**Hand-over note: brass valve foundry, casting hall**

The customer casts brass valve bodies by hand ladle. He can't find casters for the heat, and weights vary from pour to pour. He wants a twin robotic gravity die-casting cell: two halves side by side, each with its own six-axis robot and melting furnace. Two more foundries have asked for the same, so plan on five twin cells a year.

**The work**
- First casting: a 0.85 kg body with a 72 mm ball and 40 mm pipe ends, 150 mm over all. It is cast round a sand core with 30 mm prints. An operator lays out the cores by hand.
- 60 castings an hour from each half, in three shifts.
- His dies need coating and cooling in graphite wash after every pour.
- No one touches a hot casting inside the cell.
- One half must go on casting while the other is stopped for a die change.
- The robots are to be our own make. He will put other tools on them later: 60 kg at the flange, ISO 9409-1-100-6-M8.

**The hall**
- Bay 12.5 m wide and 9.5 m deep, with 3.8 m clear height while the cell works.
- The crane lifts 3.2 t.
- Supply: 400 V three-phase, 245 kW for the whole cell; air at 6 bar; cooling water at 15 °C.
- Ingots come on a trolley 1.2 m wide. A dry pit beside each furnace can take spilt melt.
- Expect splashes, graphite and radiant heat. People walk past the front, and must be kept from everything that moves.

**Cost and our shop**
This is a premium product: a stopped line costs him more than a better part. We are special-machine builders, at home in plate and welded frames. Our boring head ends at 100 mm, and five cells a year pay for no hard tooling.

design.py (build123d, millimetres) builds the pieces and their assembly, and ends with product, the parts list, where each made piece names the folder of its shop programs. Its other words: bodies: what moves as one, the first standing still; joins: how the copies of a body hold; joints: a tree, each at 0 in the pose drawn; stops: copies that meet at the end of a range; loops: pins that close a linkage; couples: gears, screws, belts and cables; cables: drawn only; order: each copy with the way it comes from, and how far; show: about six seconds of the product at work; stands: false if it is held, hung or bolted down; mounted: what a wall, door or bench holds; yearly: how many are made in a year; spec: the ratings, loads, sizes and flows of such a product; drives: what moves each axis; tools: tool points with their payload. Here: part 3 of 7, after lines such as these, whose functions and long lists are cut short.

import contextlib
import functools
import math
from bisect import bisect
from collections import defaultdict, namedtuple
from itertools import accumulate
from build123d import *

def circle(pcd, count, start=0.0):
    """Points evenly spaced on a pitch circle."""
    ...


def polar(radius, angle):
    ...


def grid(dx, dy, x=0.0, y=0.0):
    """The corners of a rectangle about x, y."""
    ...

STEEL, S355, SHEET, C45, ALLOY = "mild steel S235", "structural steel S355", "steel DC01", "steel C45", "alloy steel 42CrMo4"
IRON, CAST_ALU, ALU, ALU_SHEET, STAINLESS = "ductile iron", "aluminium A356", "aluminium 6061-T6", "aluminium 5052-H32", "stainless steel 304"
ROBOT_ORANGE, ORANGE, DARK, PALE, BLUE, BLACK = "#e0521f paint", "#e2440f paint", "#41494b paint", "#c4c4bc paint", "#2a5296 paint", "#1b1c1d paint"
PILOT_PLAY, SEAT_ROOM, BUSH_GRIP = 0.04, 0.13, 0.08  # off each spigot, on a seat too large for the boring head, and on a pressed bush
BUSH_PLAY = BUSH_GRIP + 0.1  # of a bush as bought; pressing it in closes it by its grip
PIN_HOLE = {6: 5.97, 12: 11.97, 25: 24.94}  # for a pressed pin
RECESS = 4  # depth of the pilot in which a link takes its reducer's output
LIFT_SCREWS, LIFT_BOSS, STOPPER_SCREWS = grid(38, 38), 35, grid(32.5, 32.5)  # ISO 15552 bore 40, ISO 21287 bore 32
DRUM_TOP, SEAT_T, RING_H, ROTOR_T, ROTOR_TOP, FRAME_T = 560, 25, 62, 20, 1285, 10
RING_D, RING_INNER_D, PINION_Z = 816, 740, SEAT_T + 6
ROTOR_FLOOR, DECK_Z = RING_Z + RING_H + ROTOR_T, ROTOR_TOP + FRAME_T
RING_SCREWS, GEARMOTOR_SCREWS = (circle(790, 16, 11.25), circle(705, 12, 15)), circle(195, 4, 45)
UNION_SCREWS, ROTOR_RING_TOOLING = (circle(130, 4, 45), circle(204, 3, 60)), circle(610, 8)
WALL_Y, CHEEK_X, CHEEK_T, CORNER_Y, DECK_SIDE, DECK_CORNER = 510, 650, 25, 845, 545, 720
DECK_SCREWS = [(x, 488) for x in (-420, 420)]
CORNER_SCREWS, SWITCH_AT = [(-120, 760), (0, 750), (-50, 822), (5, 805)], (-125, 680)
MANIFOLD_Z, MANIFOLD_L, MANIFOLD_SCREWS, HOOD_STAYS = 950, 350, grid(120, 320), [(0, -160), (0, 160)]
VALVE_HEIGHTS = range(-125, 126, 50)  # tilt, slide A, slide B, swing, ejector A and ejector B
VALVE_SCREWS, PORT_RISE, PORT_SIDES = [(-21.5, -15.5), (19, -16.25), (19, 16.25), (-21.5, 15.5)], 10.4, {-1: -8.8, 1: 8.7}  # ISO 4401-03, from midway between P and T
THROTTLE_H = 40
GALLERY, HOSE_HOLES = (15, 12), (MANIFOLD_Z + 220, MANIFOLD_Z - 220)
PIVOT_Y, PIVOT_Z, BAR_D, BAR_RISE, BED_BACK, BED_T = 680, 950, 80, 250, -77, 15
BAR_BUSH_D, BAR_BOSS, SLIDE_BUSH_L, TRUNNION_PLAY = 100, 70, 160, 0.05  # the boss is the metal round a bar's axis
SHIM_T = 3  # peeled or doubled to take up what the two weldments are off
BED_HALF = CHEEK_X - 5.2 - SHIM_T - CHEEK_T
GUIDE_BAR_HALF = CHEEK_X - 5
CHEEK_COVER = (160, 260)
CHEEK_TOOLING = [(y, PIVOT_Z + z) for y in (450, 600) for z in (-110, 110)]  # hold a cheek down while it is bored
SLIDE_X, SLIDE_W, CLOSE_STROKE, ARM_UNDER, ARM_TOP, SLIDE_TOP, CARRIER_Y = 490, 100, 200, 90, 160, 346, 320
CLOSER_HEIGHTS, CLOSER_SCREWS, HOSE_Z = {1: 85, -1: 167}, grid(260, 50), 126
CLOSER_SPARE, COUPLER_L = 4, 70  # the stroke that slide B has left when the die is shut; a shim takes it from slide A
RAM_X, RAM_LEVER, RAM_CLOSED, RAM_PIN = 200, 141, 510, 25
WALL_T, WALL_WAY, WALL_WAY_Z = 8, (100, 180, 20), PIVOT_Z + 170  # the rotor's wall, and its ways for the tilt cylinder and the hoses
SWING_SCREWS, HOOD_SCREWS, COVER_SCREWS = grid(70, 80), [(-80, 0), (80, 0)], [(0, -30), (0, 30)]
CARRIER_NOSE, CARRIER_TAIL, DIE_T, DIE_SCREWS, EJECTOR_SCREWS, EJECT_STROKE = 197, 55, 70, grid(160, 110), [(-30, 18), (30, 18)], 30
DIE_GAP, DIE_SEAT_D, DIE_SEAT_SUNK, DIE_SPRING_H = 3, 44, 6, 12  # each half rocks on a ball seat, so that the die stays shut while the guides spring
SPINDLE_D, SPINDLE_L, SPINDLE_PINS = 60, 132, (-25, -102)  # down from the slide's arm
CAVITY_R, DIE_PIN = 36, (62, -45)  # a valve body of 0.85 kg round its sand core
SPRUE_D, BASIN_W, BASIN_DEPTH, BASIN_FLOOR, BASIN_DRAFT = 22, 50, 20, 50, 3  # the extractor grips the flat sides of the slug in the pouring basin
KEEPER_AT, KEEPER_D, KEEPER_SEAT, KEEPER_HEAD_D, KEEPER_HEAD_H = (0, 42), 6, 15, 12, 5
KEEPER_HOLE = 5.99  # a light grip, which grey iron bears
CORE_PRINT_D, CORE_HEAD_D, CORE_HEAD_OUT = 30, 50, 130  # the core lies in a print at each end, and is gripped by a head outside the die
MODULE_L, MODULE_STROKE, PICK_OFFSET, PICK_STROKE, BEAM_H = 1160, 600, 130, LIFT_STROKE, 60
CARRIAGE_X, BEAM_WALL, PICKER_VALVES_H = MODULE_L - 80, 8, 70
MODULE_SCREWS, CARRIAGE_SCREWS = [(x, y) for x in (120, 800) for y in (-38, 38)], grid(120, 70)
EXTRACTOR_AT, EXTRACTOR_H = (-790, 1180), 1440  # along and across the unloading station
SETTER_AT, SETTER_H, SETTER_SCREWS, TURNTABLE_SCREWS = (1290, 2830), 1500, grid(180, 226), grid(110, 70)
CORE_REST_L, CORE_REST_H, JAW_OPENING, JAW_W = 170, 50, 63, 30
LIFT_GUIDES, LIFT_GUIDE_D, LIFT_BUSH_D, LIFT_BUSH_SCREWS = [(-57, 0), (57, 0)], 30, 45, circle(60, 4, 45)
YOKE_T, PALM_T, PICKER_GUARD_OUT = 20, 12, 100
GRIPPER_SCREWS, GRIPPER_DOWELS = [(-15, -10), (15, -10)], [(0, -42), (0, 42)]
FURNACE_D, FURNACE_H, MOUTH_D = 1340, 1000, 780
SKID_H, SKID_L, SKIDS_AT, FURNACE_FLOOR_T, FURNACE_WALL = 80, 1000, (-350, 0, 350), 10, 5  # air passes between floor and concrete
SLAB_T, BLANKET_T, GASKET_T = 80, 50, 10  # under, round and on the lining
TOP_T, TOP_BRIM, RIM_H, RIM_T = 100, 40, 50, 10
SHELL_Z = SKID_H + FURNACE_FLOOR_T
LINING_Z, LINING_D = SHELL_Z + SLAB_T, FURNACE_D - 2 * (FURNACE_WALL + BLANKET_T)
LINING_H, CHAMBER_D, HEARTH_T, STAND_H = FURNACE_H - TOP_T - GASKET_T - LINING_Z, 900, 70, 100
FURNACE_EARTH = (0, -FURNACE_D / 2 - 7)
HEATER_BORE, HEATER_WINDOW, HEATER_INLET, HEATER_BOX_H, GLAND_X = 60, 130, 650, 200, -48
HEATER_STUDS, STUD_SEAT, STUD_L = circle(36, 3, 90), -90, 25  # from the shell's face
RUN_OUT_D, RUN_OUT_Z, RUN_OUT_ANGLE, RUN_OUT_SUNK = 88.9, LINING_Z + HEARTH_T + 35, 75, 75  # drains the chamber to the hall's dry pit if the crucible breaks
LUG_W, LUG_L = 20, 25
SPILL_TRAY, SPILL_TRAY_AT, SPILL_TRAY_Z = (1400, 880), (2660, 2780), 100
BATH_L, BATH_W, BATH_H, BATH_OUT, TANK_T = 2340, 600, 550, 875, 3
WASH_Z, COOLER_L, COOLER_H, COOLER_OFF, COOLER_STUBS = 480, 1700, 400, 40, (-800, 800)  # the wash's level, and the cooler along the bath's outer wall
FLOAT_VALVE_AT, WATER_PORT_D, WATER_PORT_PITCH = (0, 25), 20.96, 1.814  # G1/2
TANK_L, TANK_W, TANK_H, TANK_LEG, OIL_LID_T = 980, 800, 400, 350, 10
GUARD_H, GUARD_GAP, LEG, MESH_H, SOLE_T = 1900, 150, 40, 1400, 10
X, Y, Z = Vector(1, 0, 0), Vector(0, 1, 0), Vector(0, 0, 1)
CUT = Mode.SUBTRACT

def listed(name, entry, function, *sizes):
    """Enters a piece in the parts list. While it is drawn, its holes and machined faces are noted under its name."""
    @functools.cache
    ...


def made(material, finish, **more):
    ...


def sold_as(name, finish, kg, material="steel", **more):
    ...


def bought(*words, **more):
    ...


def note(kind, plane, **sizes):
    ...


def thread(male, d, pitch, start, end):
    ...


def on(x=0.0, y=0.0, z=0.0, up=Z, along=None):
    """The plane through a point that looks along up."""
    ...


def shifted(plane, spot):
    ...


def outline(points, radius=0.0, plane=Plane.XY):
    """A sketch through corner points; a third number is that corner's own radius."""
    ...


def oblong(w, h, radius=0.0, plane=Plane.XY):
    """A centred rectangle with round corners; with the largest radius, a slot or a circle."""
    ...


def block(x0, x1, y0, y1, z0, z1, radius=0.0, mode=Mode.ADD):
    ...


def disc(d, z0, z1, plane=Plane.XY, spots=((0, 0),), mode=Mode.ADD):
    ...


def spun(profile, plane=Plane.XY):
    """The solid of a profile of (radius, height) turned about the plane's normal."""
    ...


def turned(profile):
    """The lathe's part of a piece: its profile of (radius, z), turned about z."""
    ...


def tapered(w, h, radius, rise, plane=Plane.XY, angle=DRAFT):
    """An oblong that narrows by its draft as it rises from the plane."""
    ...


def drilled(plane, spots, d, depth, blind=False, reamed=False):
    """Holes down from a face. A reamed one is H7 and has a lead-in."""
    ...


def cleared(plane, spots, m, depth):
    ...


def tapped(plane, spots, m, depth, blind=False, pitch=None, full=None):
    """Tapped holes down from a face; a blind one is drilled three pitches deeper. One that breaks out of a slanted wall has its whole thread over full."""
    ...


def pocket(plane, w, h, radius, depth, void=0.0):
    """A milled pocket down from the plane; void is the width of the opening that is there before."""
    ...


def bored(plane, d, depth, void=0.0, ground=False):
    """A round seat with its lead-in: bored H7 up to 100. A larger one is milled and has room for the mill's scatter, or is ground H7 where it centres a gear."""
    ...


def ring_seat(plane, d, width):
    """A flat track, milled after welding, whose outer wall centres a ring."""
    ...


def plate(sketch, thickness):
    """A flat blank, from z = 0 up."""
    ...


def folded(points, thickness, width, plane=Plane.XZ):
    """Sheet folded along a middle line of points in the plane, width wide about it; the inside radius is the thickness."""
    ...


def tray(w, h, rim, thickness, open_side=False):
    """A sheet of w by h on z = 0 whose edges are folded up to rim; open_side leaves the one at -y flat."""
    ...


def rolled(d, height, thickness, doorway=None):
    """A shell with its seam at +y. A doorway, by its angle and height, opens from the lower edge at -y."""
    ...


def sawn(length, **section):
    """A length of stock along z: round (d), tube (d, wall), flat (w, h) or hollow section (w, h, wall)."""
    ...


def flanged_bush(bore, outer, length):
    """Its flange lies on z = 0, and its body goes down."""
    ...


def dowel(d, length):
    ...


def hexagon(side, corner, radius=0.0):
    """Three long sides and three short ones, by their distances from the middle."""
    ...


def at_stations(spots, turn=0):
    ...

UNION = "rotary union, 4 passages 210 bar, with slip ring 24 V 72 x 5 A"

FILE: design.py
@bought(UNION, "steel", 14)
def make_union_shaft():
    with BuildPart() as part:
        disc(160, 0, 25)
        disc(80, 25, 360)
        tapped(on(up=-Z), UNION_SCREWS[0], 10, 25)
    return part.part


@bought(UNION, "aluminium", 11, "aluminium")
def make_union_housing():
    with BuildPart() as part:
        disc(240, 0, 15)
        disc(150, 15, 210)
        disc(120, 210, 300)  # slip ring
        disc(80.1, 0, 360 - RING_H - ROTOR_T + 0.1, mode=CUT)
        drilled(on(z=15), UNION_SCREWS[1], 22, 15)
    return part.part


@bought("flanged rubber bush 22 x 19 with a steel sleeve for M10", "black rubber", 0.02, "rubber NBR")
def make_union_bush():
    """Lets the union's housing follow its own shaft while the rotor turns it"""
    with BuildPart() as part:
        add(spun([(5.2, 0), (10.5, 0), (11.02, 1), (11.02, 15), (15, 15), (15, 19), (5.2, 19)]))
    return part.part


@made(STEEL, DARK)
def make_rotor_ring():
    """The rotor's machined seat on the slewing ring"""
    with BuildPart() as part:
        plate(oblong(RING_INNER_D + 26, RING_INNER_D + 26, RING_INNER_D / 2 + 13), 2 * RECESS)
        top = on(z=2 * RECESS)
        drilled(top, [(0, 0)], 580, 2 * RECESS)
        cleared(top, RING_SCREWS[1], 12, 2 * RECESS)
        cleared(top, ROTOR_RING_TOOLING, 6, 2 * RECESS)
        ring_seat(top, RING_INNER_D, 50)
    return part.part


@made(STEEL, DARK)
def make_rotor_plate():
    with BuildPart() as part:
        plate(hexagon(WALL_Y + 10, CORNER_Y), ROTOR_T)
        top = on(z=ROTOR_T)
        drilled(top, [(0, 0)], 170, ROTOR_T)
        cleared(top, RING_SCREWS[1], 12, ROTOR_T)
        tapped(top, UNION_SCREWS[1], 10, ROTOR_T)
    return part.part


@made(STEEL, DARK)
def make_rotor_wall():
    with BuildPart() as part:
        plate(outline([(-CHEEK_X, ROTOR_FLOOR), (CHEEK_X, ROTOR_FLOOR), (CHEEK_X, ROTOR_TOP), (-CHEEK_X, ROTOR_TOP)]), WALL_T)
        for x in (RAM_X, -RAM_X):
            extrude(oblong(*WALL_WAY, on(x, WALL_WAY_Z)), WALL_T, dir=Z, mode=CUT)
    return part.part


@bought("push-on edge protector for 8 mm plate, from the roll", "black rubber", 0.08, "rubber NBR")
def make_edge_protector():
    """The head's hoses slide over it as the bed tilts"""
    w, h, radius = WALL_WAY
    way = lambda more: oblong(w + 2 * more, h + 2 * more, radius + more)
    with BuildPart() as part:
        extrude(way(10), WALL_T / 2 + 3, both=True)
        extrude(way(10), WALL_T / 2, both=True, mode=CUT)
        extrude(way(0.02), WALL_T / 2, both=True)
        extrude(way(-5), WALL_T, both=True, mode=CUT)
        fillet([edge for face in part.faces().filter_by(Plane.XY).sort_by(Axis.Z)[::3] for edge in face.inner_wires()[0].edges()], 4)
    return part.part


@made(STEEL, DARK)
def make_rotor_cheek():
    with BuildPart() as part:
        plate(outline([(415, ROTOR_FLOOR), (WALL_Y + 10, ROTOR_FLOOR), (PIVOT_Y + 70, PIVOT_Z - 50, 60), (PIVOT_Y + 70, ROTOR_TOP - 70, 40), (WALL_Y + 90, ROTOR_TOP), (415, ROTOR_TOP)]), CHEEK_T)
        drilled(on(z=CHEEK_T), [(PIVOT_Y, PIVOT_Z)], BAR_BUSH_D, CHEEK_T, reamed=True)
        cleared(on(z=CHEEK_T), CHEEK_TOOLING, 6, CHEEK_T)
    return part.part


@made(STEEL, DARK)
def make_corner_wall():
    with BuildPart() as part:
        plate(outline([(-90, ROTOR_FLOOR), (90, ROTOR_FLOOR), (90, ROTOR_TOP), (-90, ROTOR_TOP)]), 12)
        tapped(on(0, MANIFOLD_Z, 12), MANIFOLD_SCREWS, 8, 12)
        drilled(on(z=12), [(0, z) for z in HOSE_HOLES], 60, 12)
    return part.part


@made(STEEL, DARK)
def make_rotor_frame():
    with BuildPart() as part:
        plate(hexagon(WALL_Y + 20, CORNER_Y + 5), FRAME_T)
        extrude(hexagon(WALL_Y - 40, DECK_CORNER - 50, 30), FRAME_T, dir=Z, mode=CUT)
        tapped(on(z=FRAME_T), at_stations(DECK_SCREWS), 6, FRAME_T)
        tapped(on(z=FRAME_T), at_stations(CORNER_SCREWS, 60), 10, FRAME_T)
        tapped(on(z=FRAME_T), switch_screws(), 5, FRAME_T)
    return part.part


def pin_lug(points, eye):
    plate(outline(points), 15)
    drilled(on(z=15), [eye], PIN_HOLE[RAM_PIN], 15, reamed=True)


@made(STEEL, DARK)
def make_ram_stand():
    rise = PIVOT_Z + RAM_LEVER - ROTOR_FLOOR
    with BuildPart() as part:
        pin_lug([(-200, -rise), (27, -rise), (27, 35, 20), (-40, 35, 20)], (0, 0))
    return part.part


@made(ALU_SHEET, "aluminium")
def make_deck():
    with BuildPart() as part:
        plate(hexagon(DECK_SIDE, DECK_CORNER, 5), 4)
        cleared(on(z=4), at_stations(DECK_SCREWS), 6, 4)
        cleared(on(z=4), switch_screws(), 5, 4)
    return part.part


@made(STEEL, "zinc steel")
def make_corner_plate():
    half = [(200, DECK_CORNER + 2), (150, 815), (215, 930), (110, 1010)]
    with BuildPart() as part:
        plate(outline(half + [(-x, y) for x, y in half[::-1]], 12), 20)
        cleared(on(z=20), CORNER_SCREWS, 10, 20)
        drilled(on(z=20), [(-130, 925), (-45, 960), (45, 960), (-60, 890), (150, 935)], 24, 20)
    return part.part


def lugs(h):
    return [(0, -h / 2 - 9), (0, h / 2 + 9)]


def lugged_box(w, h, depth, radius=6):
    """A bought box with its back on z = 0 and a screw lug at each end."""
    block(-w / 2, w / 2, -h / 2, h / 2, 0, depth, radius)
    block(-9, 9, -h / 2 - 17, h / 2 + 17, 0, 5, 3)
    cleared(on(z=5), lugs(h), 5, 5)


def switch_screws():
    return at_stations([(SWITCH_AT[0] + y, SWITCH_AT[1]) for _, y in lugs(130)], 60)


@bought("limit switch box, 2 proximity switches 24 V", ORANGE, 0.7, "aluminium")
def make_switch_box():
    with BuildPart() as part:
        lugged_box(80, 130, 62)
    return part.part


@made(STEEL, "blackened steel")
def make_manifold():
    """Pressure and tank galleries run up it, and each valve's work ports leave at the sides"""
    half = MANIFOLD_L / 2
    with BuildPart() as part:
        sawn(MANIFOLD_L, w=160, h=60)
        face = on(0, -30, half, -Y)
        cleared(face, MANIFOLD_SCREWS, 8, 60)
        tapped(face, HOOD_STAYS, 8, 14, blind=True)
        for end in (on(z=MANIFOLD_L), on(up=-Z, along=-X)):
            mouths = [(way * GALLERY[0], GALLERY[1]) for way in (1, -1)]
            drilled(end, mouths, 14, half)
            tapped(end, mouths, 18, 14, blind=True, pitch=1.5)  # ISO 9974 ports
        for z in VALVE_HEIGHTS:
            tapped(shifted(face, (0, z)), VALVE_SCREWS, 5, 12, blind=True)
            for way in (1, -1):  # P and B on one side, T and A on the other
                slant = Vector(way * GALLERY[0], 30 + GALLERY[1])
                drilled(on(0, -30, half + z + way * PORT_RISE, -slant.normalized(), Z).offset(2), [(0, 0)], 6, 46, blind=True)
                side = on(way * 80, -16, half + z, X * way)
                drilled(side, [(0, 0)], 8, 72, blind=True)
                tapped(side, [(0, 0)], 14, 14, blind=True, pitch=1.5)
                drilled(shifted(face, (0, z)), [(PORT_SIDES[way], 0)], 6, 16, blind=True)
    return part.part


@bought("4/3 solenoid valve, size 6 ISO 4401-03, 24 V 30 W, with load-holding checks", BLUE, 2.0)
def make_oil_valve():
    with BuildPart() as part:
        block(-35, 35, -23, 23, 0, 41, 3)
        disc(38, -105, 105, on(z=22, up=X))
        for x in (-70, 70):
            block(x - 14, x + 14, -14, 14, 35, 80, 3)
        cleared(on(z=41), VALVE_SCREWS, 5, 41)
    return part.part


@bought("twin throttle check sandwich plate, size 6 ISO 4401-03, meter-out, with lock nuts", "blackened steel", 0.9)
def make_throttle_plate():
    """Sets the speed of its axis each way"""
    with BuildPart() as part:
        block(-42, 42, -23, 23, 0, THROTTLE_H, 3)
        disc(22, -62, 62, on(z=THROTTLE_H / 2, up=X))
        disc(10, -76, 76, on(z=THROTTLE_H / 2, up=X))
        cleared(on(z=THROTTLE_H), VALVE_SCREWS, 5, THROTTLE_H)
        drilled(on(z=THROTTLE_H), [spot for way, x in PORT_SIDES.items() for spot in ((x, 0), (0, way * PORT_RISE))], 6, THROTTLE_H)
    return part.part

@bought("hexagon standoff M8 x 140, male and female", "zinc steel", 0.15)
def make_hood_stay():
    with BuildPart() as part:
        extrude(outline(circle(15, 6)), 140, dir=Z)
        disc(8, -10, 0)
        thread(True, 8, 1.25, (0, 0, 0), (0, 0, -10))
        tapped(on(z=140), [(0, 0)], 8, 18)
    return part.part


@made(SHEET, ORANGE)
def make_corner_hood():
    with BuildPart() as part:
        tray(250, 480, 170, 2, open_side=True)
        cleared(on(0, -15, 2), HOOD_STAYS, 8, 2)
    return part.part


@made(SHEET, ORANGE)
def make_cheek_cover():
    """Keeps splashes off a trunnion."""
    with BuildPart() as part:
        tray(*CHEEK_COVER, 30, 2, open_side=True)
    return part.part


# ======== Die head. Its plates are drawn with x outward and y up ========

BARS = [(0, 0), (0, BAR_RISE)]
ROD_HOLES = [(0, z) for z in CLOSER_HEIGHTS.values()]
BED_TOOLING = [(y, z) for y in (-50, 50) for _, z in ROD_HOLES]  # hold an end down while it is bored
BAR_SCREWS = [(way * (BED_HALF + CHEEK_T / 2), 0) for way in (1, -1)]  # through the bed's ends into each bar, which can neither walk nor turn


@made(STEEL, DARK)
def make_bed_end():
    with BuildPart() as part:
        plate(outline([(BED_BACK - BED_T - 8, -BAR_BOSS), (BAR_BOSS, -BAR_BOSS), (BAR_BOSS, BAR_RISE + BAR_BOSS), (BED_BACK - BED_T - 8, BAR_RISE + BAR_BOSS)], 14), CHEEK_T)
        drilled(on(z=CHEEK_T), BARS, BAR_D + 0.05, CHEEK_T, reamed=True)
        drilled(on(z=CHEEK_T), ROD_HOLES, 30, CHEEK_T)  # for the driver
        cleared(on(z=CHEEK_T), BED_TOOLING, 6, CHEEK_T)
        cleared(on(BAR_BOSS, 0, CHEEK_T / 2, X), [(z, 0) for _, z in BARS], 12, BAR_BOSS - BAR_D / 2 + 2)
    return part.part


@made(STEEL, DARK)
def make_bed_plate():
    with BuildPart() as part:
        plate(outline([(-BED_HALF, -40), (BED_HALF, -40), (BED_HALF, 290), (-BED_HALF, 290)]), BED_T)
        for z in CLOSER_HEIGHTS.values():
            cleared(on(0, z, BED_T), CLOSER_SCREWS, 10, BED_T)
            drilled(on(0, z, BED_T), [(0, 0)], PIN_HOLE[RAM_PIN], BED_T, reamed=True)  # its dowel takes the cylinder's thrust off the screws
        drilled(on(z=BED_T), [(-RAM_X, HOSE_Z)], 60, BED_T)  # hoses
    return part.part


@made(STEEL, DARK)
def make_tilt_lever():
    back = BED_BACK - BED_T
    with BuildPart() as part:
        pin_lug([(back, 30), (back, 250), (-RAM_LEVER - 28, RAM_LEVER + 26, 18), (-RAM_LEVER - 28, RAM_LEVER - 26, 18)], (-RAM_LEVER, RAM_LEVER))
    return part.part


def head_bar(half):
    sawn(2 * half, d=BAR_D)
    tapped(on(BAR_D / 2, 0, half, X, Z), BAR_SCREWS, 12, 24, blind=True)


@made("hardened shaft steel", "chrome")
def make_tilt_spindle():
    """The tilt axis, and the lower guide of the slides."""
    with BuildPart() as part:
        head_bar(CHEEK_X + CHEEK_T)
    return part.part


@made("hardened shaft steel", "chrome")
def make_guide_bar():
    with BuildPart() as part:
        head_bar(GUIDE_BAR_HALF)
    return part.part


def set_screw(m, length):
    with BuildPart() as part:
        add(spun([(0, -length), (0.35 * m, -length), (m / 2, 0.15 * m - length), (m / 2, 0), (0, 0)]))
        extrude(outline(circle(m / 2 / math.cos(math.pi / 6), 6)), 0.5 * m, dir=-Z, mode=CUT)
    return part.part


listed("Pulley screw", {"bought": "ISO4026 M5x10"}, set_screw, 5, 10)
listed("Ram pin", sold_as("hardened dowel pin ISO 8734 25 m6 x 60", "steel", 0.23), dowel, RAM_PIN, 60)
listed("Thrust dowel", sold_as("hardened dowel pin 25 m6 x 40", "steel", 0.15), dowel, RAM_PIN, 40)
listed("Spindle pin", sold_as("hardened dowel pin ISO 8734 12 m6 x 55", "steel", 0.05), dowel, 12, 55)
listed("Carrier pin", sold_as("hardened dowel pin ISO 8734 12 m6 x 100", "steel", 0.09), dowel, 12, 100)


@bought("flanged bronze bush with graphite plugs 80 x 100 x 30", "bronze", 0.75, "bronze")
def make_trunnion_bush():
    with BuildPart() as part:
        flanged_bush(BAR_D + TRUNNION_PLAY, BAR_BUSH_D, CHEEK_T)
    return part.part


@bought("laminated shim ring 80 x 100 x 3, peels in layers of 0.1", "steel", 0.065)
def make_bed_shim():
    with BuildPart() as part:
        disc(BAR_BUSH_D, 0, SHIM_T)
        disc(BAR_D + 0.2, 0, SHIM_T, mode=CUT)
    return part.part


@bought("collared bronze guide bush with graphite plugs and scrapers 80 x 100 x 160", "bronze", 3.6, "bronze")
def make_slide_bush():
    """Its collar lies on z = 0, and it stands out equally on both sides of the slide."""
    a, b, out = (BAR_D + BUSH_PLAY) / 2, (BAR_BUSH_D + BUSH_GRIP) / 2, (SLIDE_BUSH_L - SLIDE_W) / 2
    with BuildPart() as part:
        add(spun([(a, 1 - SLIDE_W - out), (a + 1, -SLIDE_W - out), (b - 0.5, -SLIDE_W - out), (b - 0.5, -SLIDE_W), (b, 1 - SLIDE_W), (b, 0), (b + 5, 0), (b + 5, 5),
                  (b - 0.5, 5), (b - 0.5, out), (a + 1, out), (a, out - 1)]))
    return part.part


@made(S355, DARK)
def make_die_slide():
    tip, r = CARRIER_Y + 62, BAR_BOSS
    with BuildPart() as part:
        plate(outline([(-r, -r, 35), (r, -r, 35), (r, ARM_UNDER, 30), (tip, ARM_UNDER), (tip, ARM_TOP), (r, ARM_TOP, 30), (r, SLIDE_TOP, 8), (-r, SLIDE_TOP, 8)]), SLIDE_W)
        drilled(on(z=SLIDE_W), BARS, BAR_BUSH_D, SLIDE_W, reamed=True)
        cleared(on(z=SLIDE_W), ROD_HOLES, 16, SLIDE_W)
        pad = on(CARRIER_Y, ARM_TOP, SLIDE_W / 2, Y, Z)
        drilled(pad, [(0, 0)], SPINDLE_D + 10, ARM_TOP - ARM_UNDER, reamed=True)
        tapped(pad, SWING_SCREWS, 8, 18, blind=True)
        tapped(on(0, SLIDE_TOP, SLIDE_W / 2, Y, Z), COVER_SCREWS, 8, 18, blind=True)
    return part.part


CLOSER = "hydraulic block cylinder 63/28 x 205, cushioned, two end switches, 160 bar"


@bought(CLOSER, BLACK, 13)
def make_closing_cylinder():
    with BuildPart() as part:
        block(-150, 150, BED_BACK, 40, -40, 40)
        disc(63, 75 - CLOSE_STROKE - CLOSER_SPARE, 116, on(up=X), mode=CUT)
        disc(28.1, 116, 150, on(up=X), mode=CUT)
        tapped(on(y=BED_BACK, up=-Y), CLOSER_SCREWS, 10, 20)
        drilled(on(y=BED_BACK, up=-Y), [(0, 0)], RAM_PIN + 0.03, 26, reamed=True)
    return part.part


@bought(CLOSER, "chrome", 2.5)
def make_closing_rod():
    end = SLIDE_X - SLIDE_W / 2 - COUPLER_L
    with BuildPart() as part:
        disc(62.9, 75, 115, on(up=X))
        disc(28, 115, end, on(up=X))
        tapped(on(end, up=X), [(0, 0)], 16, 28)
    return part.part


@bought("self-aligning piston rod coupler M16 for hydraulic cylinders, 40 kN, floats 1.5 mm and 2 degrees each way", "blackened steel", 0.65)
def make_rod_coupler():
    """Keeps the spring of the bars, 0.9 mm at the slide, off rod and gland; its ball and socket are drawn as one"""
    with BuildPart() as part:
        add(spun([(0, -22), (7, -22), (8, -21), (8, 0), (12, 0), (12, 12), (20, 12), (22.5, 15), (22.5, COUPLER_L), (0, COUPLER_L)]))
        block(-25, 25, -20.5, 20.5, -22, COUPLER_L, mode=Mode.INTERSECT)  # spanner flats
        thread(True, 16, 2, (0, 0, 0), (0, 0, -22))
        tapped(on(z=COUPLER_L), [(0, 0)], 16, 34)
    return part.part


@made(STEEL, "blackened steel")
def make_centre_shim():
    """With it, slide A's piston bottoms as its die face comes to the centre. Its check valves lock it there, and its end switch starts slide B"""
    with BuildPart() as part:
        plate(oblong(45, 45, 22.5), CLOSER_SPARE)
        cleared(on(z=CLOSER_SPARE), [(0, 0)], 16, CLOSER_SPARE)
    return part.part


RAM = "hydraulic cylinder 50/30 x 282, cushioned, two end switches, screwed eye ends for 25 mm pins, 180 bar"  # its ends stop the bed, level and upright


def ram_eye(x, way):
    disc(50, -15, 15, on(x, up=Y))
    block(min(x, x + 30 * way), max(x, x + 30 * way), -15, 15, -20, 20)
    disc(RAM_PIN + 0.2, -15, 15, on(x, up=Y), mode=CUT)


@bought(RAM, BLACK, 4.5)
def make_tilt_cylinder():
    with BuildPart() as part:
        disc(60, 29, RAM_CLOSED - 41, on(up=X))
        disc(25, 0, 40, spots=[(55, 0), (RAM_CLOSED - 114, 0)])  # ports G3/8
        disc(50, 50.9, 91.1 + 2 * RAM_LEVER, on(up=X), mode=CUT)
        disc(30.1, 51, RAM_CLOSED, on(up=X), mode=CUT)
        ram_eye(0, 1)
    return part.part


@bought(RAM, "chrome", 3.3)
def make_tilt_rod():
    with BuildPart() as part:
        disc(49.9, 51, 91, on(up=X))
        disc(30, 91, RAM_CLOSED - 27, on(up=X))
        ram_eye(RAM_CLOSED, -1)
    return part.part


SWINGER = "hydraulic rack and pinion rotary actuator, 90 degrees, end stops settable by 3 degrees, 260 N m at 80 bar, taper roller bearings, end switch 24 V at 0 degrees"


@bought(SWINGER, BLACK, 14)
def make_swing_actuator():
    with BuildPart() as part:
        block(-50, 50, -55, 55, 0, 15, 5)
        block(-115, 115, -30, 30, 15, 130, 8)
        disc(40.1, 0, 100, mode=CUT)
        cleared(on(z=15), SWING_SCREWS, 8, 15)
        tapped(on(z=130), HOOD_SCREWS, 6, 14)
    return part.part


@bought(SWINGER, "steel", 1.4)
def make_swing_shaft():
    with BuildPart() as part:
        add(spun([(0, -46), (19, -46), (19.98, -45), (19.98, 100), (0, 100)]))
        disc(12, -25, 25, on(z=SPINDLE_PINS[0], up=Y), mode=CUT)
    return part.part


@made(ALLOY, "steel")
def make_swing_spindle():
    r = (SPINDLE_D - PILOT_PLAY) / 2
    with BuildPart() as part:
        turned([(0, -SPINDLE_L), (r - 1, -SPINDLE_L), (r, 1 - SPINDLE_L), (r, -3), (r - 1, -2), (0, -2)])
        bored(on(z=-2), 40, 46)
        for z, d in zip(SPINDLE_PINS, (PIN_HOLE[12], 12.02)):
            drilled(on(0, r, z, Y), [(0, 0)], d, SPINDLE_D, reamed=True)
    return part.part


@bought("bronze bush with graphite plugs 60 x 70 x 70", "bronze", 0.55, "bronze")
def make_swing_bush():
    a, b, length = (SPINDLE_D - PILOT_PLAY + BUSH_PLAY) / 2, (SPINDLE_D + 10 + BUSH_GRIP) / 2, ARM_TOP - ARM_UNDER
    with BuildPart() as part:
        add(spun([(a, -length), (b - 1, -length), (b, 1 - length), (b, 0), (a + 1, 0), (a, -1)]))
    return part.part


@bought("hardened locating pin 12 x 18 with a tapered nose, spanner flats and stud M8", "steel", 0.016)
def make_die_pin():
    with BuildPart() as part:
        add(spun([(0, -12), (4, -12), (4, 0), (6, 0), (6, 8), (3, 18), (0, 18)]))
        block(-7, 7, -5, 5, -12, 18, mode=Mode.INTERSECT)
        thread(True, 8, 1.25, (0, 0, 0), (0, 0, -12))
    return part.part


@made(SHEET, ORANGE)
def make_actuator_hood():
    with BuildPart() as part:
        tray(260, 150, 125, 2)
        cleared(on(z=2), HOOD_SCREWS, 6, 2)
    return part.part


@made(STEEL, DARK)
def make_die_carrier():
    """Its z runs from the ejector's end to the die, its y up."""
    length = CARRIER_NOSE + CARRIER_TAIL
    with BuildPart() as part:
        sawn(length, w=100, h=120)
        bored(on(0, 60, CARRIER_TAIL, Y), SPINDLE_D, 62)
        drilled(on(50, 30, CARRIER_TAIL, X), [(0, 0)], PIN_HOLE[12], 100, reamed=True)
        drilled(on(0, -28, length), [(0, 0)], 25, length)
        tapped(on(0, -28, 0, -Z, -X), EJECTOR_SCREWS, 8, 18, blind=True)
    return part.part


@made(STEEL, DARK)
def make_die_plate():
    with BuildPart() as part:
        plate(oblong(200, 180, 12, on(y=5)), 20)
        drilled(on(z=20), DIE_SCREWS, 17, 20)
        drilled(on(z=20), [(0, 0)], 25, 20)
        seat_pocket(on(z=20))
    return part.part


def seat_pocket(plane):
    d = DIE_SEAT_D + 0.2
    pocket(plane, d, d, d / 2, DIE_SEAT_SUNK)


@bought("hardened spherical washer with its conical seat, 25 x 44", "blackened steel", 0.1)
def make_die_seat():
    """The pair is drawn as one"""
    r, h = DIE_SEAT_D / 2, 2 * DIE_SEAT_SUNK + DIE_GAP
    with BuildPart() as part:
        add(spun([(12.5, 0), (r, 0), (r, h / 2 - 1), (r - 2, h / 2 - 1), (r, h / 2 + 1), (r, h), (12.5, h)]))
    return part.part


@bought("spring and spacer unit for M12: collar sleeve 16 x 35 with heat-resistant disc springs, 9 free and 8 fitted, 1.5 kN", "blackened steel", 0.06)
def make_die_spacer():
    """The screw holds its sleeve tight on the die, and its springs draw the die on to the ball seat; drawn as one"""
    reach = 20 + DIE_GAP
    with BuildPart() as part:
        add(spun([(6.2, -reach), (8, -reach), (8, 0), (15.5, 0), (15.5, 1.5), (10, 2.2), (15.5, 3), (15.5, 6), (10, 8), (12, 8), (12, DIE_SPRING_H), (6.2, DIE_SPRING_H)]))
    return part.part


def hollowed(plane, w, h):
    """A half-round hollow under an oblong with round ends."""
    r, reach = min(w, h) / 2, abs(w - h) / 2
    note("hollow", plane, w=w, h=h)
    way = plane.x_dir if w > h else plane.y_dir
    half = oblong(2 * r, 2 * (r + reach), r, Plane.XZ).face() & Face.make_rect(2 * r, 4 * (r + reach), shifted(Plane.XZ, (r, 0)))
    add(Plane(plane.origin, x_dir=plane.z_dir, z_dir=way).location * Solid.revolve(half.face(), 360, Axis.Z), mode=CUT)


def basin(plane, w, h, radius, depth, angle, ball=6):
    """A hollow with flat, drafted sides, whose floor has the ball mill's radius all round."""
    note("basin", plane, w=w, h=h, radius=radius, depth=depth, angle=angle, ball=ball)
    with BuildPart(mode=Mode.PRIVATE) as hollow:
        extrude(oblong(w, h, radius, on(up=-Z)), depth, taper=angle)
        fillet(hollow.edges().group_by(Axis.Z)[0], ball)
    add(plane.location * hollow.part, mode=CUT)


def die_half():
    """Fine grey iron, which the graphite bath coats and cools after every pour."""
    sawn(DIE_T, w=190, h=140)
    face = on(z=DIE_T)
    hollowed(face, 2 * CAVITY_R, 2 * CAVITY_R)
    hollowed(face, 150, 40)  # pipe ends
    hollowed(face, 230, CORE_PRINT_D)
    hollowed(shifted(face, (0, 40)), SPRUE_D, 50)
    basin(shifted(face, (0, BASIN_FLOOR + 17)), BASIN_W, 34, 8, BASIN_DEPTH, BASIN_DRAFT)
    seat_pocket(on(up=-Z))
    pocket(on(z=DIE_SEAT_SUNK, up=-Z), 22, 22, 11, 18)  # leaves the ejector a short land, on which the die can rock
    drilled(on(z=DIE_SEAT_SUNK + 18, up=-Z), [(0, 0)], 16.2, DIE_T - CAVITY_R - DIE_SEAT_SUNK - 16, reamed=True)
    tapped(on(up=-Z), DIE_SCREWS, 12, 24, blind=True)
    tapped(face, [DIE_PIN], 8, 15, blind=True)
    drilled(face, [(-DIE_PIN[0], DIE_PIN[1])], 12.2, 24, blind=True, reamed=True)  # for the other half's pin


@made("cast iron", "cast iron")
def make_die_half():
    """It opens first, and its ejector strips the casting off it as it goes."""
    with BuildPart() as part:
        die_half()
    return part.part


@made("cast iron", "cast iron")
def make_keeper_die_half():
    """The half that opens over the outfeed belt. It keeps the casting until the extractor has hold of it."""
    with BuildPart() as part:
        die_half()
        back, room, seat_end = on(*KEEPER_AT, 0, -Z), KEEPER_HEAD_D + 2, SPRUE_D / 2 + KEEPER_SEAT
        pocket(back, room, room, room / 2, KEEPER_HEAD_H)
        drilled(back.offset(-KEEPER_HEAD_H), [(0, 0)], KEEPER_D + 1, DIE_T - KEEPER_HEAD_H - seat_end, blind=True)
        drilled(on(z=DIE_T), [KEEPER_AT], KEEPER_HOLE, seat_end + 1, reamed=True)
    return part.part


@bought("headed die core pin 6 m6 x 69, nitrided hot-work steel, its nose drafted 1.5 degrees", "blackened steel", 0.018)
def make_keeper_pin():
    """Stands in the sprue, which shrinks on to it. Its head keeps the casting from drawing it out"""
    r, head = KEEPER_D / 2, KEEPER_HEAD_D / 2
    with BuildPart() as part:
        add(spun([(0, 0), (head, 0), (head, KEEPER_HEAD_H), (r, KEEPER_HEAD_H), (r, DIE_T - SPRUE_D / 2), (r - 0.25, DIE_T - 1, 1), (0, DIE_T - 1)]))
    return part.part


EJECTOR = "hydraulic block cylinder 32/16 x 30, 160 bar"


@bought(EJECTOR, "#777d80 paint", 1.6)
def make_ejector_cylinder():
    with BuildPart() as part:
        block(-40, 40, -32, 40, -15, 0, 6)
        disc(52, -85, -15)
        block(-22, 22, -22, 22, -100, -85, 5)
        disc(32, -70, -20, mode=CUT)
        disc(16.1, -20, 0, mode=CUT)
        cleared(on(), EJECTOR_SCREWS, 8, 15)
    return part.part


@bought(EJECTOR, "chrome", 0.25)
def make_ejector_rod():
    with BuildPart() as part:
        disc(31.9, -70, -51)
        disc(16, -51, 10)
        disc(8, 10, 24)
        thread(True, 8, 1.25, (0, 0, 10), (0, 0, 24))
    return part.part


@made("hardened shaft steel", "steel")
def make_ejector_pin():
    with BuildPart() as part:
        sawn(CARRIER_TAIL + CARRIER_NOSE + 10 + DIE_GAP + DIE_T - CAVITY_R, d=16)
        tapped(on(up=-Z), [(0, 0)], 8, 18, blind=True)
    return part.part


def head_cover(side, step):
    """One half of the telescoping cover, drawn where it lies on its open slide; the outer half stands step further out."""
    top, front, reach = SLIDE_TOP + 1 + step, 135 + step, BED_HALF - 5
    folded([(-128, top), (front, top), (front, -60)], 2, reach + 30, Plane.YZ.offset(side * (reach - 30) / 2))
    extrude(oblong(SLIDE_W + 10, 2 * ARM_TOP + 10, 5, on(side * SLIDE_X, 100, 0, Y)), 60, dir=Y, mode=CUT)
    cleared(on(side * SLIDE_X, 0, top + 1), COVER_SCREWS, 8, 2)


@made(SHEET, ORANGE)
def make_inner_head_cover():
    with BuildPart() as part:
        head_cover(1, 0)
    return part.part


@made(SHEET, ORANGE)
def make_outer_head_cover():
    with BuildPart() as part:
        head_cover(-1, 6)
    return part.part


@made(STEEL, DARK)
def make_cover_spacer():
    with BuildPart() as part:
        plate(oblong(80, 96, 5), 6)
        cleared(on(z=6), COVER_SCREWS, 8, 6)
    return part.part


# ======== Extractor and core setter ========

def foot_plate(w, h, thickness, m, inset=25):
    plate(oblong(w, h, 10), thickness)
    cleared(on(z=thickness), grid(w - 2 * inset, h - 2 * inset), m, thickness)


@made(STEEL, DARK)
def make_column_foot():
    with BuildPart() as part:
        foot_plate(480, 340, 15, 16)
    return part.part


@made(STEEL, DARK)
def make_extractor_foot():
    """Its anchors stand a spanner's room off the aprons."""
    with BuildPart() as part:
        foot_plate(480, 390, 15, 16)
    return part.part


@made(STEEL, DARK)
def make_extractor_column():
    with BuildPart() as part:
        sawn(EXTRACTOR_H - 15, w=150, h=250, wall=6)
    return part.part


@made(STEEL, DARK)
def make_column_apron():
    with BuildPart() as part:
        plate(outline([(-220, 0), (220, 0), (220, 30), (60, 800), (-60, 800), (-220, 30)]), 8)
    return part.part


@made(SHEET, ORANGE)
def make_column_cover():
    with BuildPart() as part:
        tray(220, 480, 70, 2)
    return part.part


@made(STEEL, DARK)
def make_extractor_bridge():
    with BuildPart() as part:
        plate(oblong(270, 500, 15), 20)
        drilled(on(z=20), [(0, 0)], 30, 20)
    return part.part


@made(STEEL, DARK)
def make_setter_column():
    with BuildPart() as part:
        sawn(SETTER_H - 15, w=200, h=200, wall=5)
        tapped(on(0, -100, 935, -Y), lugs(340), 5, 5)
    return part.part


@made(STEEL, DARK)
def make_setter_top():
    with BuildPart() as part:
        plate(oblong(450, 260, 10, on(-110)), 20)
        tapped(on(z=20), SETTER_SCREWS, 10, 20)
    return part.part


SETTER_DRIVE = "worm slewing drive with geared motor 0.37 kW 400 V, brake and encoder, 500 N m, 7 rpm"


@bought(SETTER_DRIVE, ORANGE, 32, "cast iron")
def make_setter_drive():
    with BuildPart() as part:
        block(-110, 110, -128, 128, 0, 15, 8)
        block(-130, 210, -100, 100, 15, 165, 10)
        disc(160.1, 100, 165, mode=CUT)
        cleared(on(z=15), SETTER_SCREWS, 10, 15)
    return part.part


@bought(SETTER_DRIVE, "steel", 12)
def make_setter_turntable():
    with BuildPart() as part:
        disc(160, 100, 200)
        tapped(on(z=200), TURNTABLE_SCREWS, 10, 30)
    return part.part


def finned_motor(d, z0, z1, x=0.0):
    """An upright induction motor with its fan cowl and terminal box."""
    cowl = z1 - 0.3 * (z1 - z0)
    extrude(outline([polar(d / 2 - 8 * (k % 4 > 1), 7.5 * k) for k in range(48)], plane=on(x, 0, z0)), cowl - z0, dir=Z)
    add(spun([(0, cowl), (d / 2 + 2, cowl), (d / 2 + 2, z1, d / 8), (0, z1)], on(x)))
    block(x - d / 4, x + d / 4, -0.75 * d, 0, cowl - 0.65 * d, cowl - 0.1 * d, 5)


@bought(SETTER_DRIVE, BLUE, 11, "aluminium")
def make_setter_motor():
    with BuildPart() as part:
        block(-300, -130, -60, 60, 30, 165, 12)
        finned_motor(140, 165, 500, -240)
    return part.part


@bought("terminal box 120 x 340 x 90, IP65", PALE, 2.2)
def make_terminal_box():
    with BuildPart() as part:
        lugged_box(120, 340, 90)
    return part.part


BEAM_TAIL, BEAM_PIVOT = 200, 130  # how far the beam, and the setter's axis, lie behind the slide's near end


@made(STEEL, DARK)
def make_slide_beam():
    with BuildPart() as part:
        sawn(BEAM_TAIL + 860, w=120, h=BEAM_H, wall=BEAM_WALL)
        top = on(0, BEAM_H / 2, BEAM_TAIL, Y, Z)
        tapped(top, MODULE_SCREWS, 8, BEAM_WALL)
        drilled(shifted(top, (-BEAM_PIVOT, 0)), TURNTABLE_SCREWS, 17.5, BEAM_WALL)
        cleared(shifted(top, (-BEAM_PIVOT, 0)).offset(BEAM_WALL - BEAM_H), TURNTABLE_SCREWS, 10, BEAM_WALL)
    return part.part


MODULE = "ball screw linear module 120 wide, lead 10, with servo motor 0.75 kW 400 V, brake and encoder"


@bought(MODULE, "aluminium", 17, "aluminium")
def make_slide_module():
    with BuildPart() as part:
        block(0, MODULE_L, -60, 60, 0, 70)
        block(30, MODULE_L - 15, -48, 48, 10, 70, mode=CUT)
        block(-12, 0, -60, 60, 0, 125)
        disc(25, 30, MODULE_L - 15, on(z=35, up=X))  # ball screw
        for y in (-23, 23):  # guide rails
            block(30, MODULE_L - 15, y - 6, y + 6, 10, 48)
        for y, z in grid(120, 30, 0, 35):  # slots for sensors and clamps
            block(0, MODULE_L, y - 5, y + 5, z - 4, z + 4, mode=CUT)
        cleared(on(z=10), MODULE_SCREWS, 8, 10)
    return part.part


@bought(MODULE, BLACK, 6)
def make_slide_motor():
    with BuildPart() as part:
        extrude(oblong(116, 116, 16, on(-12, 0, 64, -X)), 180, dir=-X)
        disc(96, 192, 240, on(z=64, up=-X))
        disc(28, 115, 150, spots=[(-160, -25), (-160, 25)])
    return part.part


@bought(MODULE, "steel", 3)
def make_slide_carriage():
    with BuildPart() as part:
        block(-80, 80, -60, 60, 70.05, 90)
        block(-60, 60, -47.95, 47.95, 52, 70.05)
        tapped(on(z=90), CARRIAGE_SCREWS, 8, 16)
    return part.part


@made(STEEL, ORANGE)
def make_picker_plate():
    seat, front = on(0, PICK_OFFSET, 12), PICK_OFFSET + PICKER_GUARD_OUT + 8
    with BuildPart() as part:
        plate(outline([(-95, -60), (95, -60), (95, front), (-95, front)], 10), 12)
        cleared(on(z=12), CARRIAGE_SCREWS, 8, 12)
        cleared(seat, LIFT_SCREWS, 6, 12)
        drilled(seat, [(0, 0)], LIFT_BOSS + 1, 12)
        drilled(seat, LIFT_GUIDES, LIFT_BUSH_D, 12, reamed=True)
        for spot in LIFT_GUIDES:
            tapped(shifted(seat, spot), LIFT_BUSH_SCREWS, 6, 12)
        tapped(on(z=12), lugs(PICKER_VALVES_H), 5, 12)
    return part.part


@bought("long linear ball bush with square flange 30 x 45 x 123, steel cage, sealed", "steel", 0.85)
def make_lift_bush():
    """Its flange lies under z = 0, and its body goes up."""
    with BuildPart() as part:
        block(-29, 29, -29, 29, -10, 0, 6)
        disc(LIFT_BUSH_D - PILOT_PLAY, 0, 113)
        disc(LIFT_GUIDE_D + 0.04, -10, 113, mode=CUT)
        cleared(on(), LIFT_BUSH_SCREWS, 6, 10)
    return part.part


@made("hardened shaft steel", "chrome")
def make_lift_guide():
    """A pair takes all side load and torque off the piston rod: 10 N move the setter's lowered core 0.2 mm."""
    with BuildPart() as part:
        sawn(PICK_STROKE + 140, d=LIFT_GUIDE_D)
        tapped(on(up=-Z), [(0, 0)], 10, 24, blind=True)
    return part.part


def gripper_seat(thickness):
    """The two dowels set the heading of the jaws."""
    tapped(on(z=thickness), GRIPPER_SCREWS, 6, thickness)
    drilled(on(up=-Z), GRIPPER_DOWELS, PIN_HOLE[6], thickness, reamed=True)


@made(STEEL, DARK)
def make_lift_yoke():
    """Ties the piston rod to both guides."""
    with BuildPart() as part:
        plate(outline([(-75, -20), (-25, -55), (25, -55), (75, -20), (75, 20), (25, 55), (-25, 55), (-75, 20)], 10), YOKE_T)
        cleared(on(z=YOKE_T), [(0, 0), *LIFT_GUIDES], 10, YOKE_T)
        pocket(on(up=-Z), 18, 18, 9, 11)
        gripper_seat(YOKE_T)
    return part.part


@bought("valve island, 5/3 and 5/2 solenoid valve 24 V 2 W with throttles, IP65", BLACK, 0.5, "aluminium")
def make_picker_valves():
    with BuildPart() as part:
        lugged_box(50, PICKER_VALVES_H, 50)
    return part.part


@bought("air service unit in its frame: lockable shut-off, filter, regulator 6 bar and three outlets", DARK, 3, "aluminium")
def make_air_unit():
    with BuildPart() as part:
        lugged_box(120, 340, 90)
    return part.part


@made(SHEET, ORANGE)
def make_picker_guard():
    with BuildPart() as part:
        tray(170, 690, 90, 2, open_side=True)
    return part.part


CORE_REACH = 340  # takes the jaws 18 past the axis of the core in the die


@made(STEEL, DARK)
def make_setter_stalk():
    with BuildPart() as part:
        sawn(CORE_REACH - YOKE_T - PALM_T, d=50, wall=3)
    return part.part


@made(STEEL, DARK)
def make_setter_palm():
    """Welded under the stalk, then drilled and reamed at its heading to the yoke"""
    with BuildPart() as part:
        plate(oblong(64, 110, 10), PALM_T)
        drilled(on(z=PALM_T), [(0, 0)], 18, PALM_T)  # for the piston rod's screw
        gripper_seat(PALM_T)
    return part.part


listed("Gripper dowel", {"bought": "ISO2338 6x20"}, dowel, 6, 20)
GRIPPER = "gripper with air cylinder, one moving jaw, opening 38 to 63, 400 N at 6 bar, heat-proof, for two screws M6 and two dowels, one of them in a slot"


@bought(GRIPPER, "aluminium", 1.2, "aluminium")
def make_gripper_body():
    half = JAW_W / 2
    with BuildPart() as part:
        block(-25, 25, -55, 55, -50, 0, 4)
        block(-half, half, -38, -25, -120, -50)
        block(-half - 0.05, half + 0.05, 5, 52, -50, -35, mode=CUT)
        cleared(on(), GRIPPER_SCREWS, 6, 50)
        drilled(on(), GRIPPER_DOWELS, 6.03, 10, reamed=True)
        pocket(on(*GRIPPER_DOWELS[1]), 6.03, 7, 6.03 / 2, 10)
    return part.part


@bought(GRIPPER, "steel", 0.25)
def make_gripper_jaw():
    with BuildPart() as part:
        block(-JAW_W / 2, JAW_W / 2, JAW_OPENING - 25, JAW_OPENING - 12, -120, -35.05)
    return part.part


@made(STAINLESS, ORANGE)
def make_core_rest():
    """The operator lays a core's two prints in its notches, and the setter fetches it."""
    half = CORE_REST_L / 2
    with BuildPart() as part:
        folded([(-half, 0), (-half, 1.5 - CORE_REST_H), (half, 1.5 - CORE_REST_H), (half, 0)], 3, 70, Plane.YZ)
        disc(CORE_PRINT_D + 0.5, -CORE_REST_L, CORE_REST_L, on(up=Y), mode=CUT)
    return part.part


@made(STAINLESS, ORANGE)
def make_core_rest_stalk():
    with BuildPart() as part:
        sawn(PIVOT_Z - CORE_REST_H - BATH_H - 10, w=40, h=40, wall=2)
    return part.part


# ======== Furnace ========

@made(STEEL, DARK)
def make_furnace_skid():
    with BuildPart() as part:
        sawn(SKID_L, w=160, h=SKID_H, wall=4)
    return part.part


@made(STEEL, DARK)
def make_furnace_floor():
    with BuildPart() as part:
        plate(oblong(FURNACE_D + 30, FURNACE_D + 30, FURNACE_D / 2 + 15), 10)
        tapped(on(z=10), [FURNACE_EARTH], 5, 10)
    return part.part


HEATER_FACE = on(0, -FURNACE_D / 2, HEATER_INLET, -Y)
RUN_OUT_FACE = on(*polar(FURNACE_D / 2, RUN_OUT_ANGLE), RUN_OUT_Z, Vector(*polar(1, RUN_OUT_ANGLE)), Z)


@made(STEEL, "#6b6660 paint")
def make_furnace_shell():
    with BuildPart() as part:
        rolled(FURNACE_D, FURNACE_H - TOP_BRIM - SHELL_Z, FURNACE_WALL)
        for face, d in ((HEATER_FACE, HEATER_WINDOW), (RUN_OUT_FACE, RUN_OUT_D + 0.4)):
            drilled(Plane(Pos(0, 0, -SHELL_Z) * face.location), [(0, 0)], d, 2 * FURNACE_WALL)
    return part.part


@made(STEEL, "#6b6660 paint")
def make_furnace_rim():
    """Keeps the shell round, and carries the top's brim."""
    with BuildPart() as part:
        rolled(FURNACE_D + 2 * RIM_T, RIM_H, RIM_T)
    return part.part


@made(STEEL, "#6b6660 paint")
def make_furnace_spout():
    """Its inner end is packed with mortar in a wide socket of the lining"""
    with BuildPart() as part:
        sawn(RUN_OUT_SUNK + 115, d=RUN_OUT_D, wall=4)
    return part.part


def tapped_lug(m):
    sawn(LUG_L, w=LUG_W, h=LUG_W)
    tapped(on(z=LUG_L), [(0, 0)], m, 15, blind=True)


@made(STEEL, "#6b6660 paint")
def make_lid_lug():
    with BuildPart() as part:
        tapped_lug(8)
    return part.part


@made(STEEL, "#6b6660 paint")
def make_terminal_pad():
    """Stands the heater's box off the warm shell"""
    with BuildPart() as part:
        tapped_lug(5)
    return part.part


@bought("precast furnace top ring 1380 x 780 x 100, dense refractory concrete with stainless needles, 1400 C", "#b3b0a8 ceramic", 185, "ceramic")
def make_furnace_top():
    """It lies loose on the shell's rim, with 15 mm to grow all round."""
    mouth, body, brim = MOUTH_D / 2, FURNACE_D / 2 - FURNACE_WALL - 15, FURNACE_D / 2 + 20
    with BuildPart() as part:
        add(spun([(mouth, -TOP_T), (body - 5, -TOP_T), (body, -TOP_BRIM), (brim, -TOP_BRIM), (brim, 0, 8), (mouth, 0, 12)]))
        for angle in (60, 180, 300):  # lifting pockets, each with a cast-in bar
            face = on(*polar(530, angle), along=Vector(*polar(1, angle)))
            add(tapered(130, 60, 12, -50, face, 5), mode=CUT)
            disc(14, -32, 32, on(*polar(530, angle), -18, face.y_dir, Z))
    return part.part


@bought("calcium silicate insulating slab, 1100 C, 0.1 W/m K, cut to 1320 x 80", "#d9d5cb ceramic", 27, "ceramic")
def make_furnace_slab():
    """Holds the steel floor to about 110 C"""
    with BuildPart() as part:
        disc(FURNACE_D - 2 * FURNACE_WALL - 10, SHELL_Z, LINING_Z)
    return part.part


@bought("ceramic fibre blanket 50 thick, 128 kg/m3, 1260 C, from the roll", "#d9d5cb ceramic", 18, "ceramic")
def make_furnace_blanket():
    """Packed in round the lining once that stands; it takes up the lining's growth, and what shell and lining are out of round"""
    with BuildPart() as part:
        disc(LINING_D + 2 * BLANKET_T, LINING_Z, LINING_Z + LINING_H)
        disc(LINING_D, LINING_Z, LINING_Z + LINING_H, mode=CUT)
        for face, d in ((HEATER_FACE, HEATER_WINDOW), (RUN_OUT_FACE, RUN_OUT_D + 0.4)):
            disc(d, -2 * BLANKET_T, 0, face, mode=CUT)
    return part.part


@bought("ceramic fibre gasket 780 x 1280, 13 thick and squeezed to 10, 1260 C", "#d9d5cb ceramic", 1.3, "ceramic")
def make_furnace_gasket():
    """The hot lining rises 2.4 mm into it"""
    with BuildPart() as part:
        disc(LINING_D + BLANKET_T, 0, GASKET_T)
        disc(MOUTH_D, 0, GASKET_T, mode=CUT)
    return part.part


# The open mouth loses 55 to 70 kW, and wall, floor and top 7; the rest melts 150 kg an hour or more
LINING = "precast refractory furnace lining, 1400 C, with heating elements 400 V 100 kW led out to three studs M10, and type K thermocouple"


@bought(LINING, "#7d7770 paint", 410, "ceramic")
def make_furnace_lining():
    r, h, chamber = LINING_D / 2, LINING_H, CHAMBER_D / 2
    with BuildPart() as part:
        add(spun([(0, 0), (r, 0), (r, h), (MOUTH_D / 2, h), (MOUTH_D / 2, h - 60), (chamber, h - 60), (chamber, HEARTH_T), (200, HEARTH_T), (200, STAND_H), (0, STAND_H)], on(z=LINING_Z)))
        for face, d, sunk in ((HEATER_FACE, HEATER_BORE, STUD_SEAT - 5), (RUN_OUT_FACE, RUN_OUT_D - 9, -RUN_OUT_SUNK - 8)):
            disc(d, -230, 0, face, mode=CUT)
            disc(HEATER_WINDOW, sunk, 0, face, mode=CUT)
    return part.part


@bought(LINING, "blackened steel", 24, "steel")
def make_furnace_heater():
    """Its elements, round the wall of the lining's chamber"""
    wall = CHAMBER_D / 2
    with BuildPart() as part:
        add(spun([(wall, 0), *[(wall - t, 100 * k + z) for k in range(5) for t, z in ((30, 0), (30, 40), (8, 40), (8, 100))], (wall, 500)], on(z=RUN_OUT_Z + 45)))
    return part.part


@bought(LINING, "#e4e0d4 paint", 1.2, "ceramic")
def make_heater_feedthrough():
    """The lining's maker casts it in, and welds its cold ends to the elements. Its studs lie sunk in the lining, behind the shell's window"""
    wall = (CHAMBER_D - FURNACE_D) / 2
    with BuildPart() as part:
        disc(HEATER_BORE, wall + 15, STUD_SEAT, HEATER_FACE)
        disc(12, wall, wall + 15, HEATER_FACE, [(0, y) for y in (-20, 0, 20)])
        disc(10, STUD_SEAT, STUD_SEAT + STUD_L, HEATER_FACE, HEATER_STUDS)
    return part.part

@bought("vented furnace terminal box 400 V 160 A with rear collar, cable gland and three flexible nickel braids in ceramic beads", DARK, 4)
def make_heater_box():
    """The braids are bolted to the studs through the shell's window, and let the lining stand 20 mm off"""
    with BuildPart() as part:
        lugged_box(160, HEATER_BOX_H, 80)
        disc(HEATER_WINDOW - 2, -LUG_L - 45, 0)
        disc(HEATER_WINDOW - 6, -LUG_L - 45, 0, mode=CUT)
        disc(54, 0, 30, on(GLAND_X, -HEATER_BOX_H / 2, 36, -Y))  # gland
        for y in range(-60, 80, 20):  # louvres
            block(-55, 55, y - 3, y + 3, 77, 80, mode=CUT)
    return part.part


@bought("ceramic fibre packing ring 750 x 780 x 30, 1260 C", "#d9d5cb paint", 0.3, "ceramic")
def make_crucible_seal():
    """Keeps splashes and dross off the elements, and their heat in the chamber"""
    with BuildPart() as part:
        disc(MOUTH_D + 0.04, -30, 0)
        disc(750, -30, 0, mode=CUT)
    return part.part


@bought("silicon carbide crucible, 900 kg of brass", "#4a4643 paint", 140, "ceramic")
def make_crucible():
    with BuildPart() as part:
        add(spun([(0, 0), (250, 0, 60), (358, 250, 200), (375, 620), (335, 620), (320, 260, 170), (225, 50, 40), (0, 50)]))
    return part.part


@made(STEEL, DARK)
def make_furnace_column():
    """Carries the heater's leads."""
    with BuildPart() as part:
        sawn(1260, w=300, h=150, wall=5)
        drilled(on(0, 75, 395, Y), [(0, 0), (0, 335)], 40, 5)
    return part.part


@made(STEEL, DARK)
def make_furnace_column_cap():
    with BuildPart() as part:
        plate(oblong(310, 160, 12), 5)
    return part.part


@made(STEEL, DARK)
def make_spill_tray():
    """Filled with dry sand, it lies under the ladle's way and the pouring station, over the hoses and leads"""
    with BuildPart() as part:
        tray(*SPILL_TRAY, 50, 3)
    return part.part


@made(STEEL, DARK)
def make_spill_tray_leg():
    with BuildPart() as part:
        sawn(SPILL_TRAY_Z, w=LEG, h=LEG, wall=2)
    return part.part


# ======== Graphite bath, rear tanks and hydraulic unit ========

def trough(w, h, lip, length):
    a, low, high = (w - TANK_T) / 2, TANK_T / 2, h - TANK_T / 2
    folded([(-a - lip, high), (-a, high), (-a, low), (a, low), (a, high), (a + lip, high)], TANK_T, length, Plane.YZ)


def trough_end(w, h, lip):
    folded([(TANK_T / 2, 0), (TANK_T / 2, h - TANK_T / 2), (lip, h - TANK_T / 2)], TANK_T, w)


@made(STAINLESS, DARK)
def make_bath_trough():
    with BuildPart() as part:
        trough(BATH_W, BATH_H, 60, BATH_L)
    return part.part


@made(STAINLESS, DARK)
def make_bath_end():
    with BuildPart() as part:
        trough_end(BATH_W + 10, BATH_H, 35)
    return part.part


STIRRER_SCREWS = [(-70, 0), (70, 0)]


@made(STAINLESS, DARK)
def make_bath_bridge():
    with BuildPart() as part:
        plate(oblong(200, BATH_W + 90, 8), 10)
        drilled(on(z=10), [(0, 150)], 100, 10)
        tapped(on(0, 150, 10), STIRRER_SCREWS, 8, 10)
        tapped(on(z=10), [FLOAT_VALVE_AT], 20, 10, pitch=1.5)
    return part.part


@bought("stainless immersion plate cooler 1700 x 400 with weld-on spacers and two stubs G1/2", "stainless steel", 15, "stainless steel 316")
def make_bath_cooler():
    """Its 1.36 m2 take 13 kW from stirred wash at 40 C into 15 l/min of water at 15 C; the dies bring 10 kW at most"""
    top = WASH_Z - 20
    with BuildPart() as part:
        extrude(oblong(COOLER_L, COOLER_H, 20, on(z=top - COOLER_H / 2, up=Y)), 5, both=True)
        disc(20, 0, COOLER_OFF, on(z=top - COOLER_H / 2, up=Y), grid(COOLER_L - 40, COOLER_H - 60))
        disc(WATER_PORT_D, top - 40, WASH_Z + 30, spots=[(x, 0) for x in COOLER_STUBS])
        for x in COOLER_STUBS:
            thread(True, WATER_PORT_D, WATER_PORT_PITCH, (x, 0, WASH_Z + 30), (x, 0, WASH_Z + 12))
    return part.part


@bought("self-acting thermostatic cooling water valve G1/2, 25 to 65 C, with capillary and bulb", "brass", 1.4, "brass")
def make_water_valve():
    """Set to 38 C"""
    with BuildPart() as part:
        extrude(outline(circle(31, 6)), 72, dir=Z)
        disc(44, 0, 110, on(z=44, up=-Y))  # bellows
        disc(52, 110, 140, on(z=44, up=-Y))  # setting knob
        tapped(on(up=-Z), [(0, 0)], WATER_PORT_D, 16, pitch=WATER_PORT_PITCH)
    return part.part


@bought("hose elbow G1/2 female to a 13 mm tail", "brass", 0.09, "brass")
def make_hose_elbow():
    """The cooler's outlet"""
    with BuildPart() as part:
        extrude(outline(circle(31, 6)), 38, dir=Z)
        disc(13, 0, 45, on(z=28, up=X))
        tapped(on(up=-Z), [(0, 0)], WATER_PORT_D, 16, pitch=WATER_PORT_PITCH)
    return part.part


@bought("float valve for make-up water, stem M20 x 1.5, stainless float 80", "stainless steel", 0.45, "stainless steel")
def make_float_valve():
    """Replaces what steams off the dies; its float and arm are drawn fixed at the wash's level"""
    level = WASH_Z - BATH_H - 10
    with BuildPart() as part:
        disc(20, -45, 0)
        extrude(outline(circle(31, 6), plane=on(z=-45)), 30, dir=Z)
        disc(16, 0, 25)
        disc(6, 0, 160, on(z=-42, up=X))
        add(Solid.make_sphere(40, on(160, 0, level)))
        thread(True, 20, 1.5, (0, 0, 0), (0, 0, -15))
    return part.part


@bought("stirrer pump 0.25 kW 400 V for graphite wash, immersion 400", BLUE, 14, "aluminium")
def make_stirrer():
    with BuildPart() as part:
        disc(170, 0, 10)
        disc(90, 10, 90)
        finned_motor(116, 90, 340)
        disc(40, -360, 0)
        disc(94, -400, -360)
        cleared(on(z=10), STIRRER_SCREWS, 8, 10)
    return part.part


DRAIN_PUMP = "upright self-priming pump that circulates and drains the graphite wash, motor 0.25 kW 400 V, with splash hood"


@bought(DRAIN_PUMP, BLACK, 14, "cast iron")
def make_drain_pump():
    with BuildPart() as part:
        add(spun([(0, 0), (75, 0), (75, 12), (40, 12), (40, 50), (68, 50, 10), (68, 120, 10), (36, 120), (36, 230), (0, 230)]))
        finned_motor(104, 230, 450)
    return part.part


@bought(DRAIN_PUMP, ORANGE, 1.2)
def make_drain_pump_hood():
    with BuildPart() as part:
        block(-55, 55, -60, 60, 450, 620, 4)
        block(-53, 53, -58, 58, 452, 618, 2, CUT)
        disc(80, 450, 452, mode=CUT)
    return part.part


@made(SHEET, ORANGE)
def make_bath_hood():
    with BuildPart() as part:
        tray(180, 330, 150, 2, open_side=True)
    return part.part


@made(STEEL, DARK)
def make_tank_trough():
    with BuildPart() as part:
        trough(TANK_W, TANK_H, 35, TANK_L)
    return part.part


@made(STEEL, DARK)
def make_tank_end():
    with BuildPart() as part:
        trough_end(TANK_W + 10, TANK_H, 35)
    return part.part


@made(STEEL, DARK)
def make_tank_leg():
    with BuildPart() as part:
        sawn(TANK_LEG + TANK_H - 10, w=50, h=30, wall=3)
    return part.part


@made(STEEL, ORANGE)
def make_tank_bridge():
    with BuildPart() as part:
        folded([(-80, 50), (-80, 1.5), (80, 1.5), (80, 50)], 3, TANK_W + 110)
    return part.part


@made(STEEL, DARK)
def make_tank_rib():
    with BuildPart() as part:
        sawn(TANK_H - 20, w=40, h=20, wall=2)
    return part.part


PUMP_SCREWS, PUMPS_AT, STACKS_AT = circle(280, 4, 45), [(-330, -100), (330, -100)], [(-80, -100), (80, -100)]
